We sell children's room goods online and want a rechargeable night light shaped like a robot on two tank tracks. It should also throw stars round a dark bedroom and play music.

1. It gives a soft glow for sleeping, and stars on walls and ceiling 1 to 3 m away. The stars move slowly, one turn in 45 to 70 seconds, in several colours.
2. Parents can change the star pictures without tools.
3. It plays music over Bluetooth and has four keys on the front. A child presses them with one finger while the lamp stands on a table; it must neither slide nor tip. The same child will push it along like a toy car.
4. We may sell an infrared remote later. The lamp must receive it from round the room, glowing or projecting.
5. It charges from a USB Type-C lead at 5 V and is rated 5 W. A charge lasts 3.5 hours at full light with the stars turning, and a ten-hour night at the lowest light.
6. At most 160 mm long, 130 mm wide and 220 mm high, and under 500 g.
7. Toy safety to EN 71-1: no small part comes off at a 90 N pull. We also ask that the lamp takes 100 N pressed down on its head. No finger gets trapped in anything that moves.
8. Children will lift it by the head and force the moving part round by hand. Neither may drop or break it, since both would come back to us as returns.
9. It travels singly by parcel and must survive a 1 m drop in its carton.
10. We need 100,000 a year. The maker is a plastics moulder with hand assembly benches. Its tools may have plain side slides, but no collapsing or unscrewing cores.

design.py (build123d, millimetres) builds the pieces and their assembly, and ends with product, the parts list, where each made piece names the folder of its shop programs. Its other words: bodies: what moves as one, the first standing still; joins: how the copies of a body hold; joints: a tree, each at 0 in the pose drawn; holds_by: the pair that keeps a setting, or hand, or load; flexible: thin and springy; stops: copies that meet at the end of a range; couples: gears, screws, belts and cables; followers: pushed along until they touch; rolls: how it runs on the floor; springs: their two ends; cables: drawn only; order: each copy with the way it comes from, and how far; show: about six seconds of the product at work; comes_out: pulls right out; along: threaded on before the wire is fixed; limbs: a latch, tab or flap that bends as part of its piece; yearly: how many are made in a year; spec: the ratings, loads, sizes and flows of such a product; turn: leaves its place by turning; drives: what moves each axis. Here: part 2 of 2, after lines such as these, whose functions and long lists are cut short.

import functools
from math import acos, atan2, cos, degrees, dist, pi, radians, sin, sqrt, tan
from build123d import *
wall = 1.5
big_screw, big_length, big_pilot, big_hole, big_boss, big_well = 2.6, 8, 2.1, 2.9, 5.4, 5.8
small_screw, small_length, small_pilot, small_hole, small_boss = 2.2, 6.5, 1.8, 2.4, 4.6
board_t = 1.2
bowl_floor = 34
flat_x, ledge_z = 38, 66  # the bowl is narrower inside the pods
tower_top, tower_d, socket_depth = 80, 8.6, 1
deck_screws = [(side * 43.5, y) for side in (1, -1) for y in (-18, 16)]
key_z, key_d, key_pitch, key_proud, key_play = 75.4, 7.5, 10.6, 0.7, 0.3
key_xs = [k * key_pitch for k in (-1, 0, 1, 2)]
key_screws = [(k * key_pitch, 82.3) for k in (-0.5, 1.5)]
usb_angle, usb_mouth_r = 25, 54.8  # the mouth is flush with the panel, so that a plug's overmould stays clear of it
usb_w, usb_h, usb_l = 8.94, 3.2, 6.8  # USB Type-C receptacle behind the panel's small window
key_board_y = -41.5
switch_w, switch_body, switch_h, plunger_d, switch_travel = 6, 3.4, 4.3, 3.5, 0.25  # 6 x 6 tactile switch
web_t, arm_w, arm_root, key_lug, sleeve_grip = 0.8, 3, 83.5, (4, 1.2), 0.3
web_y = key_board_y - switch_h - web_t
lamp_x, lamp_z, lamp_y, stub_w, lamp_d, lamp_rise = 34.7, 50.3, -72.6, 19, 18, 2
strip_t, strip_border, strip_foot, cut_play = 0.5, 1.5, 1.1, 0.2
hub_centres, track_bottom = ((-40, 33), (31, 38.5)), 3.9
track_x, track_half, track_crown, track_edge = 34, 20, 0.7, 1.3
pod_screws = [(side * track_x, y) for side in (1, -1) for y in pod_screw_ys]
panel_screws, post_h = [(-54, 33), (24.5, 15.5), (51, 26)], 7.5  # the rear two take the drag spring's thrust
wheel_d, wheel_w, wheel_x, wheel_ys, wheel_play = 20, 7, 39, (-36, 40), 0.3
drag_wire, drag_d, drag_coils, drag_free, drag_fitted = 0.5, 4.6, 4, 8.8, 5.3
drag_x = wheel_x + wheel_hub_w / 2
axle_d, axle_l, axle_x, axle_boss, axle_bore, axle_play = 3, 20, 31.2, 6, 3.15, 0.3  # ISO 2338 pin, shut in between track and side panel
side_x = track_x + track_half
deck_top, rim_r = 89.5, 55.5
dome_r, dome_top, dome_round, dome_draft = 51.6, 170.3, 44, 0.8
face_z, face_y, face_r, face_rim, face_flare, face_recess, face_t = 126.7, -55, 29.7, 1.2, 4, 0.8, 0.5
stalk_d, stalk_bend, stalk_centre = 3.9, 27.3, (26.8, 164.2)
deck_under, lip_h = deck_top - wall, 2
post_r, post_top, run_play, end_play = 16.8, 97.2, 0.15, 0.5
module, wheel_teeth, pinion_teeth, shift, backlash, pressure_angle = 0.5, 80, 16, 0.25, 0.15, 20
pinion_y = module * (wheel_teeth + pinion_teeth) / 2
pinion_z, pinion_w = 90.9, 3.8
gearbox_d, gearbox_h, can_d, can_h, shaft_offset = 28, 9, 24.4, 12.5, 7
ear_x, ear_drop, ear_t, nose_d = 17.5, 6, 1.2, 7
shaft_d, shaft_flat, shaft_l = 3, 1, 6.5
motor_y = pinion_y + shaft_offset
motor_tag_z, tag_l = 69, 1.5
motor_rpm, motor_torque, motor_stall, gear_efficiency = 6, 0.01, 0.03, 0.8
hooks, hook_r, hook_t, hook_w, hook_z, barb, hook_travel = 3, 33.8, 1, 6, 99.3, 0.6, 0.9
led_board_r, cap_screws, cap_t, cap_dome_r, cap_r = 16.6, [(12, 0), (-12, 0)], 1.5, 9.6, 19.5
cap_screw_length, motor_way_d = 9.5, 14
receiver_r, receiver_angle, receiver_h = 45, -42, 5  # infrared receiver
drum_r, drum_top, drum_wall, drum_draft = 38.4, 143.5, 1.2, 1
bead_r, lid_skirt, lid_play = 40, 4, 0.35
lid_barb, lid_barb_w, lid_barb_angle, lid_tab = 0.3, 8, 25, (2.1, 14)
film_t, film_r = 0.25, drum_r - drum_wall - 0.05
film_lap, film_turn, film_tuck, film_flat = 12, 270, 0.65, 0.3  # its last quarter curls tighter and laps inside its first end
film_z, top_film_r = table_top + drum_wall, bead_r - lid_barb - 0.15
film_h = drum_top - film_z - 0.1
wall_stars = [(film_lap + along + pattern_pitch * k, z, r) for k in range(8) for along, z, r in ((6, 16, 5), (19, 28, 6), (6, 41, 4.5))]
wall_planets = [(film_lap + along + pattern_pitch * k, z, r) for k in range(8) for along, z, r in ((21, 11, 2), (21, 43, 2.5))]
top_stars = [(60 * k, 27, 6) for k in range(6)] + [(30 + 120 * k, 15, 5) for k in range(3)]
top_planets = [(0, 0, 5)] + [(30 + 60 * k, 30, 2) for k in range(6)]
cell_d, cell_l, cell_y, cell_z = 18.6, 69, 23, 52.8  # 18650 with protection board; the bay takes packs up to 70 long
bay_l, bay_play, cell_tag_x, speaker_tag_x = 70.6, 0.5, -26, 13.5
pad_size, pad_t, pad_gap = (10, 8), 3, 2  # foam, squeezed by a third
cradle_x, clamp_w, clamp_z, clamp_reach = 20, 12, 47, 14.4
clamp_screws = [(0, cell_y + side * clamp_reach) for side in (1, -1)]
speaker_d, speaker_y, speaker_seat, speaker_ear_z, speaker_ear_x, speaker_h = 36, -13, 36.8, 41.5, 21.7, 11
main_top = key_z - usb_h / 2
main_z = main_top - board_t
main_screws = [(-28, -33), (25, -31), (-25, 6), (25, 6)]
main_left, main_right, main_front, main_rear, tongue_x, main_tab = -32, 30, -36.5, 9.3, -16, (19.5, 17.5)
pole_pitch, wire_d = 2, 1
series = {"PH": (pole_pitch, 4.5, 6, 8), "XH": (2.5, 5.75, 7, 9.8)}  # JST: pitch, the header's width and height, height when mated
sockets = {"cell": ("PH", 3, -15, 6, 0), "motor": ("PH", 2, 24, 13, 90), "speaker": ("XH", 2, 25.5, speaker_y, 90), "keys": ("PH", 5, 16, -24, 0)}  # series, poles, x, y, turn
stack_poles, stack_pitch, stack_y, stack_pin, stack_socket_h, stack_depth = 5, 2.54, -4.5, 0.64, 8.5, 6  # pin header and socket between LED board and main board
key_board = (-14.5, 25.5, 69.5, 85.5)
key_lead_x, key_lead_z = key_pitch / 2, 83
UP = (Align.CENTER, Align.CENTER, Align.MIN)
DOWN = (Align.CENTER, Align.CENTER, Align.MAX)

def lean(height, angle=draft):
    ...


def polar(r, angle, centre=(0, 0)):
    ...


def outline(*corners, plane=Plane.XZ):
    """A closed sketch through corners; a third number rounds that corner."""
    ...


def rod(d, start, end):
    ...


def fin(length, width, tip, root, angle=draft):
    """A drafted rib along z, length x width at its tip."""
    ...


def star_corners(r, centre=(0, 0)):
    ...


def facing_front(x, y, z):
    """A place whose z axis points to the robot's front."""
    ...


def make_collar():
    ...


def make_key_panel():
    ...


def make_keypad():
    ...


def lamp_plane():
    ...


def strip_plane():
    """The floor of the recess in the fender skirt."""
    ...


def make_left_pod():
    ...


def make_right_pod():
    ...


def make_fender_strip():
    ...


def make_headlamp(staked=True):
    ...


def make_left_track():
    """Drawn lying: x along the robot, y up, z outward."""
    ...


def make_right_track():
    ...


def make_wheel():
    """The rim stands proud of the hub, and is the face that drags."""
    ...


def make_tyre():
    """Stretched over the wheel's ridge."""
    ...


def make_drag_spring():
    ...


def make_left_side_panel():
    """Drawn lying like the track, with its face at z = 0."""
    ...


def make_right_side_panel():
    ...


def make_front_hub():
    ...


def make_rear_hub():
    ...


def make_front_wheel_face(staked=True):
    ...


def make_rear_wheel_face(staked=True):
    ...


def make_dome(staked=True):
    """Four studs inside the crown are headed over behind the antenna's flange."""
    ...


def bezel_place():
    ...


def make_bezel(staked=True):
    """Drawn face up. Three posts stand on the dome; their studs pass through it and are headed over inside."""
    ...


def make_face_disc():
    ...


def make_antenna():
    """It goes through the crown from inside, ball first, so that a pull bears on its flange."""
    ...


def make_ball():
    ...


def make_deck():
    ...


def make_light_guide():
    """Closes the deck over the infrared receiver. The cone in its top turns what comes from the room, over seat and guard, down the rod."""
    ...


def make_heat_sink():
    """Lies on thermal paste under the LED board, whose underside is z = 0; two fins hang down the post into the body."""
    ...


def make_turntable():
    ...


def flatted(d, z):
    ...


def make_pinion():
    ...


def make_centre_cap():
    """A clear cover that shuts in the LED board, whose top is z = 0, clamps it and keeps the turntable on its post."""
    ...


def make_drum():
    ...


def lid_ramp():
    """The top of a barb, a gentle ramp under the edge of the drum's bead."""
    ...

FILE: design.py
def lid_window():
    """The steel that forms a barb of the lid from above."""
    with BuildPart() as part:
        (r, _), (_, z) = lid_ramp()
        revolve(outline(*lid_ramp(), (r - 1.4, z), (r - 1.4, drum_top + 3), (r, drum_top + 3)), Axis.Z)
        with Locations((r, 0, drum_top)):
            Box(10, lid_barb_w + 0.4, 10, mode=Mode.INTERSECT)
    return part.part


def make_lid():
    """A thumb under the tab peels off the barb beside it."""
    (_, (tip, tip_z)), r, under = lid_ramp(), bead_r + lid_play, drum_top + film_t
    foot = under - lid_skirt
    with BuildPart() as catch:
        revolve(outline((r + 0.5, drum_top), (tip, drum_top), (tip, tip_z - 0.3), (r + 0.1, foot), (r + 0.5, foot)), Axis.Z)
        with Locations((r, 0, drum_top)):
            Box(10, lid_barb_w, 10, mode=Mode.INTERSECT)
    with BuildPart() as lid:
        with BuildSketch(Plane.XY.offset(foot)):
            with Locations(Rot(0, 0, 80) * Pos(r + drum_wall + lid_tab[0] - 3)):
                RectangleRounded(6, lid_tab[1], 2.5)
            Circle(r + drum_wall / 2, mode=Mode.SUBTRACT)
        extrude(amount=drum_wall)
        revolve(outline((0, under), (top_film_r + cut_play, under), (top_film_r + cut_play, drum_top), (r - 0.02, drum_top), (r + 0.05, foot), (r + drum_wall, foot), (r + drum_wall - 0.08, under + drum_wall, 0.6), (0, under + drum_wall)), Axis.Z)
        with PolarLocations(0, hooks, 60):
            add(catch.part)
            add(lid_window(), mode=Mode.SUBTRACT)
    return lid.part


def film_path():
    """The middle of the film's thickness: an arc from +x, a short flat, and a tighter arc that runs on inside the first end."""
    r = film_r - film_t / 2
    rest = 2 * pi * r + film_lap - radians(film_turn) * r - film_flat
    with BuildLine() as path:
        first = CenterArc((0, 0), r, 0, film_turn)
        flat = Line(first @ 1, first @ 1 + (first % 1) * film_flat)
        CenterArc(flat @ 1 - (first @ 1).normalized() * (r - film_tuck), r - film_tuck, film_turn, degrees(rest / (r - film_tuck)))
    return path.wire()


def make_wall_film():
    """Its ends overlap, by 5 still where it springs out against the top of the drum."""
    path = film_path()

    def tangent(along, z):
        at, way = path @ (along / path.length), path % (along / path.length)
        return Plane(at + (0, 0, z), x_dir=way, z_dir=(way.Y, -way.X, 0)).offset(-2)

    with BuildPart() as film:
        with BuildSketch(Plane((film_r - film_t / 2, 0, 0), x_dir=(1, 0, 0), z_dir=(0, -1, 0))):
            Rectangle(film_t, film_h, align=(Align.CENTER, Align.MIN))
        sweep(path=path)
        extrude([outline(*star_corners(r), plane=tangent(along, z)).face() for along, z, r in wall_stars], amount=3, mode=Mode.SUBTRACT)
        add([tangent(along, z) * rod(2 * r, 0, 3) for along, z, r in wall_planets], mode=Mode.SUBTRACT)
    return film.part


def make_top_film():
    with BuildPart() as film:
        with BuildSketch():
            Circle(top_film_r)
            add([outline(*star_corners(r, polar(out, angle)), plane=Plane.XY) for angle, out, r in top_stars], mode=Mode.SUBTRACT)
            for angle, out, r in top_planets:
                with Locations(polar(out, angle)):
                    Circle(r, mode=Mode.SUBTRACT)
        extrude(amount=film_t)
    return film.part


def clamp_arch(grow, plane):
    """The strap's arch, with a flat crown for the foam pad."""
    foot, top, half = clamp_z - cell_z, cell_d / 2 + pad_gap + grow, cell_d / 2 + bay_play + grow
    corner, spread = half - pad_size[1] / 2 - 0.2, half + lean(top - foot, 1)
    return outline((-spread, foot), (spread, foot), (half, top, corner), (-half, top, corner), plane=plane)


def make_cell_pad():
    with BuildPart() as pad:
        with BuildSketch():
            RectangleRounded(*pad_size, 1)
        extrude(amount=pad_t)
    return pad.part


def make_cell_clamp():
    """A strap over the cell, whose axis is x."""
    foot = clamp_z - cell_z
    with BuildPart() as clamp:
        with BuildSketch(Plane.XY.offset(foot)):
            RectangleRounded(clamp_w, 2 * clamp_reach + 7, 3)
            with Locations((0, clamp_reach), (0, -clamp_reach)):
                Circle(big_hole / 2, mode=Mode.SUBTRACT)
        extrude(amount=wall)
        extrude(clamp_arch(wall, Plane.YZ), amount=clamp_w / 2, both=True)
        extrude(clamp_arch(0, Plane.YZ), amount=clamp_w, both=True, mode=Mode.SUBTRACT)
        add(fin(clamp_w - 0.7, 60, foot + 20, foot, 1), mode=Mode.INTERSECT)
    return clamp.part


# Boards


def usb_point(out, across):
    """A point by its distance along the USB socket's axis, and to the right of it."""
    return polar(across, -usb_angle, polar(out, 270 - usb_angle))


def main_outline():
    edge, (x, y) = usb_mouth_r - 1.2, polar(receiver_r, receiver_angle)
    return [(main_left, main_rear), (main_left, -38), (-29.6, -41.2), usb_point(edge - 0.4, -5.45), usb_point(edge, -4.8), usb_point(edge, 4.8), usb_point(edge - 0.4, 5.45), usb_point(edge - 6.5, 5.45), (tongue_x, -43), (tongue_x, main_front + 1), (tongue_x + 1, main_front), (x, main_front), (x + 3.6, y - 3.5), (x + 3.6, y + 5), (main_right, y + 11), (main_right, main_tab[1]), main_tab, (main_tab[0], main_rear + 1), (main_tab[0] - 1, main_rear)]


def key_board_outline():
    left, right, foot, top = key_board
    return [(left, foot), (right, foot), (right, top), (left, top)]


def make_main_board():
    with BuildPart() as board:
        extrude(outline(*main_outline(), plane=Plane.XY), amount=board_t)
        with Locations(*main_screws):
            add(rod(small_hole, 0, board_t), mode=Mode.SUBTRACT)
    return board.part


def make_key_board():
    with BuildPart() as board:
        extrude(outline(*key_board_outline(), plane=Plane.XY), amount=board_t)
        with Locations(*key_screws):
            add(rod(small_hole, 0, board_t), mode=Mode.SUBTRACT)
    return board.part


def make_led_board():
    with BuildPart() as board:
        Cylinder(led_board_r, board_t, align=UP)
        with Locations(*cap_screws):
            add(rod(small_hole, 0, board_t), mode=Mode.SUBTRACT)
    return board.part


# Bought parts


def make_gearmotor():
    """Output axis along z, mounting face at z = 0."""
    with BuildPart() as motor:
        with Locations((0, shaft_offset)):
            add([rod(gearbox_d, -gearbox_h, 0), rod(can_d, -gearbox_h - can_h, -gearbox_h)])
        with BuildSketch(Plane.XY.offset(-ear_drop)):
            with Locations((0, shaft_offset)):
                SlotCenterToCenter(2 * ear_x, 7)
                with Locations((ear_x, 0), (-ear_x, 0)):
                    Circle(small_hole / 2, mode=Mode.SUBTRACT)
        extrude(amount=-ear_t)
        with Locations(*((side * pole_pitch / 2, shaft_offset - can_d / 2, motor_tag_z - deck_under) for side in (1, -1))):
            Box(1.4, 2 * tag_l, 1.2)
        add(rod(nose_d, 0, wall - 0.2))
        add(rod(shaft_d + 0.06, -4, wall), mode=Mode.SUBTRACT)
    return motor.part


def make_motor_shaft():
    shoulder = pinion_z - deck_under
    with BuildPart() as shaft:
        add(rod(shaft_d, -3.95, shoulder))
        extrude(flatted(shaft_d, shoulder), amount=shaft_l - shoulder)
    return shaft.part


def make_cell():
    with BuildPart() as cell:
        Cylinder(cell_d / 2, cell_l)
        fillet(cell.edges().filter_by(GeomType.CIRCLE), 0.8)
        with Locations((-cell_d / 2, 0, cell_tag_x - 3)):
            Box(3.2, 7, 6)
    return cell.part


def make_speaker():
    """Cone down, its front at z = 0."""
    r, ear = speaker_d / 2, speaker_ear_z - speaker_seat
    with BuildPart() as speaker:
        revolve(outline((0, 1), (5, 2.5), (r - 2, 0.8), (r - 2, 0), (r, 0), (r, ear + ear_t), (10, ear + ear_t), (10, speaker_h, 1), (0, speaker_h)), Axis.Z)
        with BuildSketch(Plane.XY.offset(ear)):
            SlotCenterToCenter(2 * speaker_ear_x, 6)
            with Locations((speaker_ear_x, 0), (-speaker_ear_x, 0)):
                Circle(small_hole / 2, mode=Mode.SUBTRACT)
        extrude(amount=ear_t)
        with Locations(*((speaker_tag_x, side * series["XH"][0] / 2, ear + ear_t) for side in (1, -1))):
            Box(2, 1.4, tag_l, align=UP)
    return speaker.part


def make_switch():
    with BuildPart() as switch:
        Box(switch_w, switch_w, switch_body, align=UP)
        add(rod(plunger_d + 0.1, 1, switch_body), mode=Mode.SUBTRACT)
        add(rod(plunger_d + 1.1, 1, 2 + switch_travel), mode=Mode.SUBTRACT)
    return switch.part


def make_plunger():
    with BuildPart() as plunger:
        add([rod(plunger_d, 1 + switch_travel, switch_h), rod(plunger_d + 1, 1 + switch_travel, 2 + switch_travel)])
    return plunger.part


def make_usb_socket():
    """Mouth toward -y at y = 0."""
    with BuildPart() as socket:
        with BuildSketch(Plane.XZ):
            with Locations((0, usb_h / 2)):
                RectangleRounded(usb_w, usb_h, 1.3)
        extrude(amount=-usb_l)
        with BuildSketch(Plane.XZ):
            with Locations((0, usb_h / 2)):
                RectangleRounded(8.34, 2.56, 1.1)
        extrude(amount=-6.2, mode=Mode.SUBTRACT)
        with Locations((0, 4, usb_h / 2)):
            Box(6.7, 4.6, 0.7)
    return socket.part


def make_plug(name, grip=0):
    """A JST housing with its polarising key; the header's pocket is shorter by grip."""
    kind, poles, *_ = sockets[name]
    pitch, width, height, top = series[kind]
    with BuildPart() as plug:
        with Locations((0, 0, 1.5)):
            Box(pitch * (poles + 0.4) - grip, width - 1.1, height - 1.5, align=UP)
            with Locations((0, 0.35 - width / 2)):
                Box(pitch * (poles - 1), 0.7, height - 1.5, align=UP)
        with Locations((0, 0, height)):
            Box(pitch * (poles + 0.9), width, top - height, align=UP)
    return plug.part


def make_socket(name):
    kind, poles, *_ = sockets[name]
    pitch, width, height, _ = series[kind]
    with BuildPart() as socket:
        Box(pitch * (poles + 0.95), width, height, align=UP)
        add(make_plug(name, 0.06), mode=Mode.SUBTRACT)
    return socket.part


def make_led_socket():
    with BuildPart() as socket:
        Box(stack_pitch * stack_poles + 0.4, stack_pitch, stack_socket_h, align=UP)
        with GridLocations(stack_pitch, 0, stack_poles, 1):
            add([fin(stack_pin - 0.04, stack_pin - 0.04, stack_socket_h - stack_depth - 0.8, stack_socket_h, 0), fin(stack_pin, stack_pin, stack_socket_h - 0.6, stack_socket_h, 45)], mode=Mode.SUBTRACT)
    return socket.part


def make_led_plug():
    """A stacking pin header with two bars, hanging from z = 0."""
    gap = post_top - main_top - stack_socket_h
    with BuildPart() as plug:
        with Locations((0, 0, 0), (0, 0, stack_pitch + 0.5 - gap)):
            Box(stack_pitch * stack_poles, stack_pitch, stack_pitch, align=DOWN)
        with GridLocations(stack_pitch, 0, stack_poles, 1):
            Box(stack_pin, stack_pin, gap + stack_depth, align=DOWN)
    return plug.part


def make_screw(d, length):
    head_r, head_h = 0.95 * d, 0.83 * d
    with BuildPart() as screw:
        revolve(outline((0, -length), (0.1 * d, -length), (d / 2, 0.8 * d - length), (d / 2, 0), (head_r, 0), (head_r, head_h, 0.4 * d), (0, head_h)), Axis.Z)
        with Locations((0, 0, head_h)), PolarLocations(0, 2, 0, 180):
            Box(d, 0.22 * d, 0.5 * d, align=DOWN, mode=Mode.SUBTRACT)
    return screw.part


def make_axle():
    with BuildPart() as axle:
        Cylinder(axle_d / 2, axle_l, align=UP)
        chamfer(axle.edges().filter_by(GeomType.CIRCLE), 0.3)
    return axle.part


def across(x, y=0, z=0):
    """A place whose z axis points to the robot's left, and whose y axis points up."""
    return Plane.YZ.offset(x).location * Pos(y, z)


def outward(side, x, y, z):
    """A place on the left (1) or right (-1) side whose z axis points outward."""
    return across(side * x, y, z) * Rot(0, 90 - 90 * side, 0)


def socket_place(name):
    *_, x, y, turn = sockets[name]
    return Location((x, y, main_top), (0, 0, turn))


def copies(name, count, first=1):
    return [f"{name}-{k}" for k in range(first, first + count)]


def moulded(folder, finish, material="ABS", **more):
    return {"folder": folder, "material": material, "finish": finish, **more}


def lead(name, colours, way):
    """One wire from each pole of a plug, upward and then along way(x, y, z, offset of the pole)."""
    kind, poles, x0, y0, turn = sockets[name]
    pitch, z = series[kind][0], main_top + series[kind][3]
    wires = []
    for k, colour in enumerate(colours):
        offset = (k - (poles - 1) / 2) * pitch
        x, y = polar(offset, turn, (x0, y0))
        stations = [((x, y, z), up), *way(x, y, z, offset)]
        wires.append({"d": wire_d, "finish": f"{colour} plastic", "through": [["base", list(at), list(along)] for at, along in stations]})
    return wires


def put(names, way, travel):
    return {"put": [names] if isinstance(names, str) else names, "from": list(way), "travel": travel}


def pod_steps(n, name, out):
    """Side n: the pod shell with its trim, and the track with its wheels and side panel."""
    inward = (-out[0], 0, 0)
    return [
        {"group": f"{name} pod", "steps": [{"put": [f"{name} pod-1"]}, put(f"Headlamp cap-{n}", (0, -1, lean(1)), 15), put(f"Fender strip-{n}", out, 10)]},
        {"group": f"{name} side", "steps": [{"put": [f"{name} side panel-1"]}, put([f"Front hub-{n}", f"Rear hub-{n}"], out, 15), put([f"Front wheel face-{n}", f"Rear wheel face-{n}"], out, 15)]},
        *({"group": f"wheel {k}", "steps": [{"put": [f"Wheel-{k}"]}, put(f"Tyre-{k}", out, 10)]} for k in (2 * n - 1, 2 * n)),
        {"group": f"{name} track", "steps": [{"put": [f"{name} track-1"]}, *(put(f"@wheel {k}", down, 30) for k in (2 * n - 1, 2 * n)), put(copies("Axle", 2, 2 * n - 1), out, 30),
                                             put(f"Drag spring-{n}", out, 20), put(f"@{name} side", out, 25), put(copies("Side panel screw", 3, 3 * n - 2), inward, 35)]},
        put(f"@{name} pod", down, 60), put(f"@{name} track", down, 70), put(copies("Pod screw", 2, 2 * n - 1), down, 45),
    ]


if __name__ == "__main__":
    sides, turned_over = (1, -1), Rot(180, 0, 0)
    big, small, long = make_screw(big_screw, big_length), make_screw(small_screw, small_length), make_screw(small_screw, cap_screw_length)
    strip, headlamp, wheel, axle, switch, plunger = make_fender_strip(), make_headlamp(), make_wheel(), make_axle(), make_switch(), make_plunger()
    tyre, drag_spring = make_tyre(), make_drag_spring()
    front_hub, rear_hub, front_face, rear_face = make_front_hub(), make_rear_hub(), make_front_wheel_face(), make_rear_wheel_face()
    right_strip = Plane((-strip_plane().origin.X, 0, 0), x_dir=(0, 1, 0), z_dir=(1, 0, -lean(1))).offset(-strip_t)
    assembly = Compound(children=[
        Location() * make_collar(),  # Collar-1
        Location() * make_key_panel(),  # Key panel-1
        Location() * make_keypad(),  # Keypad-1
        Location() * make_left_pod(),  # Left pod-1
        Location() * make_right_pod(),  # Right pod-1
        *[plane.location * strip for plane in (strip_plane(), right_strip)],  # Fender strip
        *[Pos(x, 0, 0) * lamp_plane().location * headlamp for x in (0, -2 * lamp_x)],  # Headlamp cap
        across(track_x) * make_left_track(),  # Left track-1
        across(-track_x) * make_right_track(),  # Right track-1
        across(side_x) * make_left_side_panel(),  # Left side panel-1
        across(-side_x) * make_right_side_panel(),  # Right side panel-1
        *[outward(side, side_x, *hub_centres[0]) * front_hub for side in sides],  # Front hub
        *[outward(side, side_x, *hub_centres[1]) * rear_hub for side in sides],  # Rear hub
        *[outward(side, side_x, *hub_centres[0]) * front_face for side in sides],  # Front wheel face
        *[outward(side, side_x, *hub_centres[1]) * rear_face for side in sides],  # Rear wheel face
        *[outward(side, wheel_x, y, wheel_d / 2) * wheel for side in sides for y in wheel_ys],  # Wheel
        *[outward(side, wheel_x, y, wheel_d / 2) * tyre for side in sides for y in wheel_ys],  # Tyre
        *[outward(side, drag_x, wheel_ys[1], wheel_d / 2) * drag_spring for side in sides],  # Drag spring
        *[outward(side, axle_x, y, wheel_d / 2) * axle for side in sides for y in wheel_ys],  # Axle
        Location() * make_deck(),  # Deck-1
        Location(polar(receiver_r, receiver_angle)) * make_light_guide(),  # Light guide-1
        Location() * make_turntable(),  # Turntable-1
        Location((0, pinion_y, pinion_z)) * make_pinion(),  # Pinion-1
        Location((0, pinion_y, deck_under)) * make_gearmotor(),  # Gearmotor-1
        Location((0, pinion_y, deck_under)) * make_motor_shaft(),  # Motor shaft-1
        Location((0, 0, post_top)) * make_heat_sink(),  # Heat sink-1
        Location((0, 0, post_top)) * make_led_board(),  # LED board-1
        Location((0, 0, post_top + board_t)) * make_centre_cap(),  # Centre cap-1
        Location() * make_drum(),  # Drum-1
        Location((0, 0, film_z)) * make_wall_film(),  # Wall film-1
        Location((0, 0, drum_top)) * make_top_film(),  # Top film-1
        Location() * make_lid(),  # Drum lid-1
        Location() * make_dome(),  # Dome-1
        bezel_place() * make_bezel(),  # Face bezel-1
        facing_front(0, face_y + face_recess, face_z) * make_face_disc(),  # Face disc-1
        Location() * make_antenna(),  # Antenna-1
        Location() * make_ball(),  # Ball-1
        Location((0, cell_y, cell_z), (0, 90, 0)) * make_cell(),  # Cell-1
        Location((0, cell_y, cell_z)) * make_cell_clamp(),  # Cell clamp-1
        Location((0, cell_y, cell_z + cell_d / 2 + pad_gap - pad_t)) * make_cell_pad(),  # Cell pad-1
        Location((0, speaker_y, speaker_seat)) * make_speaker(),  # Speaker-1
        Location((0, 0, main_z)) * make_main_board(),  # Main board-1
        Location((*usb_point(usb_mouth_r, 0), main_top), (0, 0, -usb_angle)) * make_usb_socket(),  # USB socket-1
        socket_place("motor") * make_socket("motor"),  # Two-pole socket-1
        socket_place("speaker") * make_socket("speaker"),  # Speaker socket-1
        socket_place("cell") * make_socket("cell"),  # Cell socket-1
        socket_place("keys") * make_socket("keys"),  # Key socket-1
        Location((0, stack_y, main_top)) * make_led_socket(),  # LED socket-1
        socket_place("motor") * make_plug("motor"),  # Two-pole plug-1
        socket_place("speaker") * make_plug("speaker"),  # Speaker plug-1
        socket_place("cell") * make_plug("cell"),  # Cell plug-1
        socket_place("keys") * make_plug("keys"),  # Key plug-1
        Location((0, stack_y, post_top)) * make_led_plug(),  # LED plug-1
        facing_front(0, key_board_y + board_t, 0) * make_key_board(),  # Key board-1
        *[facing_front(x, key_board_y, key_z) * switch for x in key_xs],  # Switch
        *[facing_front(x, key_board_y, key_z) * plunger for x in key_xs],  # Switch plunger
        *[Pos(x, y, bowl_floor - 2 * wall) * turned_over * big for x, y in pod_screws],  # Pod screw
        *[outward(side, track_x + post_h - wall, y, z) * turned_over * big for side in sides for y, z in panel_screws],  # Side panel screw
        *[Pos(x, y, tower_top - wall) * turned_over * big for x, y in deck_screws],  # Deck screw
        *[Pos(x, y, clamp_z + wall) * big for x, y in clamp_screws],  # Clamp screw
        *[Pos(side * speaker_ear_x, speaker_y, speaker_ear_z + ear_t) * small for side in sides],  # Speaker screw
        *[Pos(x, y, main_top) * small for x, y in main_screws],  # Main board screw
        *[facing_front(x, key_board_y + board_t, z) * turned_over * small for x, z in key_screws],  # Key board screw
        *[Pos(side * ear_x, motor_y, deck_under - ear_drop - ear_t) * turned_over * small for side in sides],  # Motor screw
        *[Pos(x, y, post_top + board_t + cap_t) * long for x, y in cap_screws],  # Cap screw
    ])

up, down, forward, back, left, right = (0, 0, 1), (0, 0, -1), (0, -1, 0), (0, 1, 0), (1, 0, 0), (-1, 0, 0)
black, gloss, lime, grey = "#26272a plastic", "#0a0a0c plastic", "#b9ee12 plastic", "#a4a6a9 plastic"
bend = 3.4
ratio = wheel_teeth / pinion_teeth
key_angle = degrees(switch_travel / (arm_root - key_z))
big_name, small_name = f"TAPPING {big_screw}x{big_length}", f"TAPPING {small_screw}x{small_length}"
motor_name = "DC gear motor 28 mm, brushed, two ears, for 3 to 5 V, 0.15 W, 6 rpm, 10 mN m"
switch_name = "tactile switch 6 x 6 x 4.3, 1.6 N, 12 V 50 mA"
wheel_places = [(side * wheel_x, y, wheel_d / 2) for side in (1, -1) for y in wheel_ys]
drags = {2: {"holds_by": ["Wheel-2", "Left track-1"]}, 4: {"holds_by": ["Wheel-4", "Right track-1"]}}
connectors = {"Speaker": sockets["speaker"][:2], "Cell": sockets["cell"][:2], "Key": sockets["keys"][:2], "Two-pole": sockets["motor"][:2]}
plugs = [f"{name} plug-1" for name in (*connectors, "LED")]
headers = [name.replace("plug", "socket") for name in plugs]

product = {
    "name": "Tracked robot star projector lamp",
    "yearly": 100000,
    "pieces": {
        "Collar": moulded("collar", black),
        "Key panel": moulded("key_panel", black),
        "Keypad": moulded("keypad", grey, "silicone"),
        "Left pod": moulded("left_pod", black),
        "Right pod": moulded("right_pod", black),
        "Fender strip": {"folder": "fender_strip", "material": "ABS", "finish": lime},
        "Headlamp cap": moulded("headlamp", lime, set=True),
        "Left track": moulded("left_track", black),
        "Right track": moulded("right_track", black),
        "Left side panel": moulded("left_side_panel", black),
        "Right side panel": moulded("right_side_panel", black),
        "Front hub": moulded("front_hub", lime),
        "Rear hub": moulded("rear_hub", lime),
        "Front wheel face": moulded("front_wheel_face", "#17181a plastic", set=True),
        "Rear wheel face": moulded("rear_wheel_face", "#17181a plastic", set=True),
        "Wheel": moulded("wheel", black, "acetal (POM)"),
        "Tyre": moulded("tyre", "black rubber", "silicone"),
        "Drag spring": {"folder": "drag_spring", "material": "spring steel", "finish": "steel"},
        "Deck": moulded("deck", grey),
        "Light guide": moulded("light_guide", "clear", "PC"),
        "Heat sink": {"folder": "heat_sink", "material": "aluminium 1050-H14", "finish": "aluminium"},
        "Turntable": moulded("turntable", black, "acetal (POM)"),
        "Pinion": moulded("pinion", "white plastic", "PA6"),
        "Centre cap": moulded("centre_cap", "clear", "PC"),
        "Drum": moulded("drum", "clear", "PC"),
        "Drum lid": moulded("lid", "clear", "PC"),
        "Wall film": {"folder": "wall_film", "material": "PET", "finish": "#141c46 plastic", "flexible": True},
        "Top film": {"folder": "top_film", "material": "PET", "finish": "#141c46 plastic"},
        "Dome": moulded("dome", "opal white plastic", "PP", set=True),  # a glossy, light-diffusing grade
        "Face bezel": moulded("bezel", "#1b1c1e plastic", set=True),
        "Face disc": {"folder": "face_disc", "material": "PC", "finish": gloss},
        "Antenna": moulded("antenna", black, "TPU"),
        "Ball": moulded("ball", lime, "TPU"),
        "Cell clamp": moulded("cell_clamp", black),

        "Cell pad": {"folder": "cell_pad", "material": "foam", "finish": "black rubber"},
        "Main board": {"folder": "main_board", "material": "FR4", "finish": "green plastic"},
        "Key board": {"folder": "key_board", "material": "FR4", "finish": "green plastic"},
        "LED board": {"folder": "led_board", "material": "FR4", "finish": "white plastic"},
        "Gearmotor": {"bought": motor_name, "finish": "white plastic", "grams": 16.5},
        "Motor shaft": {"bought": motor_name, "finish": "steel", "material": "steel C45", "grams": 0.5},
        "Cell": {"bought": "lithium-ion cell 18650, 3.7 V 2600 mAh, with protection board and thermistor (NTC 10k, B 3950)", "finish": "blue plastic", "grams": 47},
        "Speaker": {"bought": "loudspeaker 36 mm, 4 ohm 3 W", "finish": "zinc steel", "grams": 12},
        "Switch": {"bought": switch_name, "finish": "black plastic", "grams": 0.2},
        "Switch plunger": {"bought": switch_name, "finish": "black plastic", "grams": 0.05},
        "USB socket": {"bought": "USB Type-C receptacle, 6 pins, 5 V 3 A", "finish": "chrome", "grams": 0.5},
        **{f"{name} socket": {"bought": f"JST {kind} header B{poles}B-{kind}, 2 A", "finish": "white plastic", "grams": 0.08 * poles} for name, (kind, poles) in connectors.items()},
        **{f"{name} plug": {"bought": f"JST {kind} plug, {poles} poles, 2 A", "finish": "white plastic", "grams": 0.07 * poles} for name, (kind, poles) in connectors.items()},
        "LED socket": {"bought": f"socket strip 1 x {stack_poles}, pitch {stack_pitch}, 3 A", "finish": "black plastic", "grams": 0.4},
        "LED plug": {"bought": f"stacking pin header 1 x {stack_poles}, pitch {stack_pitch}, 3 A", "finish": "black plastic", "grams": 0.6},
        "Axle": {"bought": f"ISO2338 {axle_d}x{axle_l}"},
        **{f"{name} screw": {"bought": big_name} for name in ("Pod", "Side panel", "Deck", "Clamp")},
        **{f"{name} screw": {"bought": small_name} for name in ("Speaker", "Main board", "Key board", "Motor")},
        "Cap screw": {"bought": f"TAPPING {small_screw}x{cap_screw_length}"},
    },
    "bodies": {
        "base": ["Collar-1"],
        "drum": ["Turntable-1", "Drum-1", "Wall film-1", "Top film-1", "Drum lid-1"],
        "pinion": ["Motor shaft-1", "Pinion-1"],
        "dome": ["Dome-1", "Face bezel-1", "Face disc-1", "Antenna-1", "Ball-1"],
        **{f"wheel {k}": [f"Wheel-{k}", f"Tyre-{k}"] for k in (1, 2, 3, 4)},
        **{f"plunger {k}": [f"Switch plunger-{k}"] for k in (1, 2, 3, 4)},
    },
    "joins": [
        *([f"{piece}-{n}", f"{name} {part}-1", how] for n, name in ((1, "Left"), (2, "Right"))
          for piece, part, how in (("Fender strip", "pod", "glue"), ("Headlamp cap", "pod", "stake"), ("Front wheel face", "side panel", "stake"), ("Rear wheel face", "side panel", "stake"))),
        ["Keypad-1", "Key panel-1", "press"],
        ["Pinion-1", "Motor shaft-1", "press"],  # a light press; the flat drives it and the turntable keeps it on
        *([f"Tyre-{k}", f"Wheel-{k}", "press"] for k in (1, 2, 3, 4)),
        ["Drum-1", "Turntable-1", "snap"],  # for good; the pawls drive it, and slip if it is forced round
        ["Drum lid-1", "Drum-1", "snap"],  # its barbs have ramps, and let go at a pull so that films can be changed
        ["Dome-1", "Deck-1", "snap"],  # its rim springs over the nubs both ways
        ["Light guide-1", "Deck-1", "glue"],
        ["Dome-1", "Antenna-1", "stake"],
        ["Face bezel-1", "Dome-1", "stake"],
        ["Face disc-1", "Face bezel-1", "glue"],
        ["Cell pad-1", "Cell clamp-1", "glue"],
        ["Ball-1", "Antenna-1", "overmould"],
        *([name, "Main board-1", "solder"] for name in ["USB socket-1", *headers]),
        ["LED plug-1", "LED board-1", "solder"],
        *([name, "Key board-1", "solder"] for name in copies("Switch", 4)),
        *([plug, header, "press"] for plug, header in zip(plugs, headers)),  # the plugs' friction locks
    ],
    "joints": [
        {"name": "drum", "type": "hinge", "on": "base", "moves": "drum", "at": [0, 0, deck_top], "axis": up},
        {"name": "pinion", "type": "hinge", "on": "base", "moves": "pinion", "at": [0, pinion_y, deck_under], "axis": up},
        {"name": "dome", "type": "slide", "on": "base", "moves": "dome", "at": [0, 0, deck_top], "axis": up, "range": [0, 90], "comes_out": True, "holds_by": ["Dome-1", "Deck-1"]},  # it clicks off the seat's nubs and lifts right off; the range ends clear of the drum
        *({"name": f"wheel {k}", "type": "hinge", "on": "base", "moves": f"wheel {k}", "at": at, "axis": left, **drags.get(k, {})} for k, at in enumerate(wheel_places, 1)),
        *({"name": f"switch {k}", "type": "slide", "on": "base", "moves": f"plunger {k}", "at": [x, key_board_y - switch_body, key_z], "axis": back, "range": [0, switch_travel]} for k, x in enumerate(key_xs, 1)),
    ],
    "limbs": [{"name": f"key {k}", "of": "Keypad-1", "box": [[x - key_pitch / 2 + 1, -60, key_z - key_d], [x + key_pitch / 2 - 1, web_y + 1, key_z + key_d / 2 + 0.02]],
               "at": [x, web_y + web_t / 2, arm_root], "axis": left, "range": [0, key_angle]} for k, x in enumerate(key_xs, 1)],  # each arm bends along its length
    "followers": [{"joint": f"switch {k}", "between": [f"Switch plunger-{k}", "Keypad-1"], "toward": -1} for k in (1, 2, 3, 4)],
    "stops": [{"joint": f"switch {k}", "at": at, "between": [f"Switch plunger-{k}", f"Switch-{k}"]} for k in (1, 2, 3, 4) for at in (0, switch_travel)],
    "couples": [{"follows": "pinion", "drive": "drum", "ratio": -ratio, "between": ["Pinion-1", "Turntable-1"]}],
    "drives": [{"joint": "drum", "by": ["Gearmotor-1", "Motor shaft-1"], "rated": motor_torque * ratio * gear_efficiency, "peak": motor_stall * ratio * gear_efficiency, "speed": 6 * motor_rpm / ratio}],
    "rolls": {"along": forward, "wheels": [[f"wheel {k}", f"Tyre-{k}"] for k in (1, 2, 3, 4)]},
    "springs": [{"copy": f"Drag spring-{n}", "from": [f"wheel {2 * n}", [side * drag_x, wheel_ys[1], wheel_d / 2]], "to": ["base", [side * (drag_x + drag_fitted), wheel_ys[1], wheel_d / 2]]} for n, side in ((1, 1), (2, -1))],
    # Rails: VBUS, 5 V, 1 A at full load, from the USB socket feeds the charger (0.6 A; 0.12 A while the lamp is on) and VSYS through diode D3.
    # VBAT, 3.7 V, 1.1 A (1.8 A at peaks) from the protected cell through the cell lead and fuse F1, feeds VSYS through Q5 only while no USB lead is in.
    # VSYS, 3.4 to 4.7 V, feeds all loads; +3V3, 0.1 A (0.4 A at peaks) from regulator U5, feeds the controller and the infrared receiver on the main board.
    # Motor: 40 mA (0.25 A stalled) from low-side switch Q4 with its diode, through the motor lead. It has no brake and no encoder.
    # LEDs: white, warm yellow and blue, each held at 0.14 A by the current sinks Q1 to Q3, through the LED board's pin header.
    # Speaker: 0.5 A (0.9 A at peaks) from amplifier U3 through the speaker lead; while a USB lead is in, the controller holds it to 0.3 A. Keys: four inputs of the controller through the key lead; on the power key the controller switches all loads off.
    "cables": [
        *lead("keys", ["grey"] * 4 + ["black"], lambda x, y, z, offset: [((x, y - bend, z + bend), forward), ((key_lead_x + offset, key_board_y + board_t, key_lead_z), forward)]),
        *lead("motor", ["red", "black"], lambda x, y, z, offset: [
            ((x - bend, y, z + bend), right), ((x - 2 * bend, y, z), down), ((x - 2 * bend, y, motor_tag_z + bend), down), ((x - 3 * bend, y, motor_tag_z), right),
            ((offset + bend, y, motor_tag_z), right), ((offset, motor_y - can_d / 2 - tag_l, motor_tag_z), back)]),
        *lead("cell", ["white", "black", "red"], lambda x, y, z, offset: [
            ((x, y + bend, z + bend), back), ((x, y + 2 * bend, z), down), ((x, y + 2 * bend, ledge_z + bend), down), ((x, y + 3 * bend, ledge_z), back),
            ((x - 6 - offset, cell_y + offset, cell_z + cell_d / 2 + 1), right), ((cell_tag_x, cell_y + offset, cell_z + cell_d / 2 + 1), right)]),
        *lead("speaker", ["red", "black"], lambda x, y, z, offset: [
            ((x + bend, y, z + bend), left), ((x + 2 * bend, y, z), down), ((x + 2 * bend, y, cell_z + bend), down), ((x + bend, y, cell_z), right),
            ((speaker_tag_x + bend, y, cell_z), right), ((speaker_tag_x, y, cell_z - bend), down), ((speaker_tag_x, y, speaker_ear_z + ear_t + tag_l), down)]),
    ],
    "order": [
        {"put": ["Collar-1"]},
        put("Speaker-1", up, 60), put(copies("Speaker screw", 2), up, 60),
        {"group": "clamp", "steps": [{"put": ["Cell clamp-1"]}, put("Cell pad-1", down, 20)]},
        put("Cell-1", up, 50), put("@clamp", up, 50), put(copies("Clamp screw", 2), up, 50),
        {"group": "key board", "steps": [{"put": ["Key board-1"]}, *(put([f"Switch-{k}", f"Switch plunger-{k}"], forward, 10) for k in (1, 2, 3, 4))]},
        {"group": "keys", "steps": [{"put": ["Key panel-1"]}, put("Keypad-1", back, 25), put("@key board", back, 20), put(copies("Key board screw", 2), back, 15)]},
        put("@keys", up, 30),
        {"group": "main board", "steps": [{"put": ["Main board-1"]}, put(["USB socket-1", *headers], up, 10)]},
        {"put": ["@main board"], "path": [[0, 3.5, 0], [0, 0, 25]]},
        put(copies("Main board screw", 4), up, 25),
        put(["Speaker plug-1", "Cell plug-1", "Key plug-1"], up, 15),
        {"group": "deck", "steps": [{"put": ["Deck-1"]}, put("Light guide-1", down, 20), put(["Gearmotor-1", "Motor shaft-1"], down, 25), put(copies("Motor screw", 2), down, 25), put("Pinion-1", up, 15)]},
        put("@deck", up, 30), put(copies("Deck screw", 4), down, 60),
        put("Two-pole plug-1", up, 20),  # the motor's short lead stands up through its way in the deck
        {"group": "lamp", "steps": [{"put": ["LED board-1"]}, put("LED plug-1", down, 10)]},
        put("Turntable-1", up, 20), put("Heat sink-1", up, 30), put("@lamp", up, 30), put("Centre cap-1", up, 15), put(copies("Cap screw", 2), up, 15),
        *pod_steps(1, "Left", left), *pod_steps(2, "Right", right),
        put("Drum-1", up, 20), put("Wall film-1", up, 60), put("Top film-1", up, 10), put("Drum lid-1", up, 15),
        {"group": "head", "steps": [{"put": ["Antenna-1"]}, put("Ball-1", back, 15),  # the ball is moulded onto the stalk, not pushed on
                                    {**put("Dome-1", back, 90), "turn": {"at": [0, *stalk_centre], "axis": right, "angle": 90}},
                                    put("Face bezel-1", forward, 25), put("Face disc-1", forward, 10)]},
        put("@head", up, 70),
    ],
    "show": [
        {"move": {"roll": 50}, "seconds": 1},
        {"move": {"key 1": key_angle, "switch 1": switch_travel}, "seconds": 0.3},
        {"move": {"key 1": 0, "switch 1": 0}, "light": True, "seconds": 0.4},
        {"move": {"dome": 90}, "seconds": 1},
        {"move": {"drum": 360}, "seconds": 3.5, "steady": True},
        {"move": {"dome": 0}, "seconds": 1},
    ],
    "spec": {"size": [114, 143.2, 198], "grams": 430, "volts": 5, "watts": 5, "run_hours": 3.5,
             "loads": [{"on": "Headlamp cap-1", "newtons": 90, "way": forward}, {"on": "Front wheel face-1", "newtons": 90, "way": left}, {"on": "Dome-1", "newtons": 100, "way": down},
                       {"on": "Antenna-1", "newtons": 90, "way": up, "at": [0, 0, dome_top]}]},
}
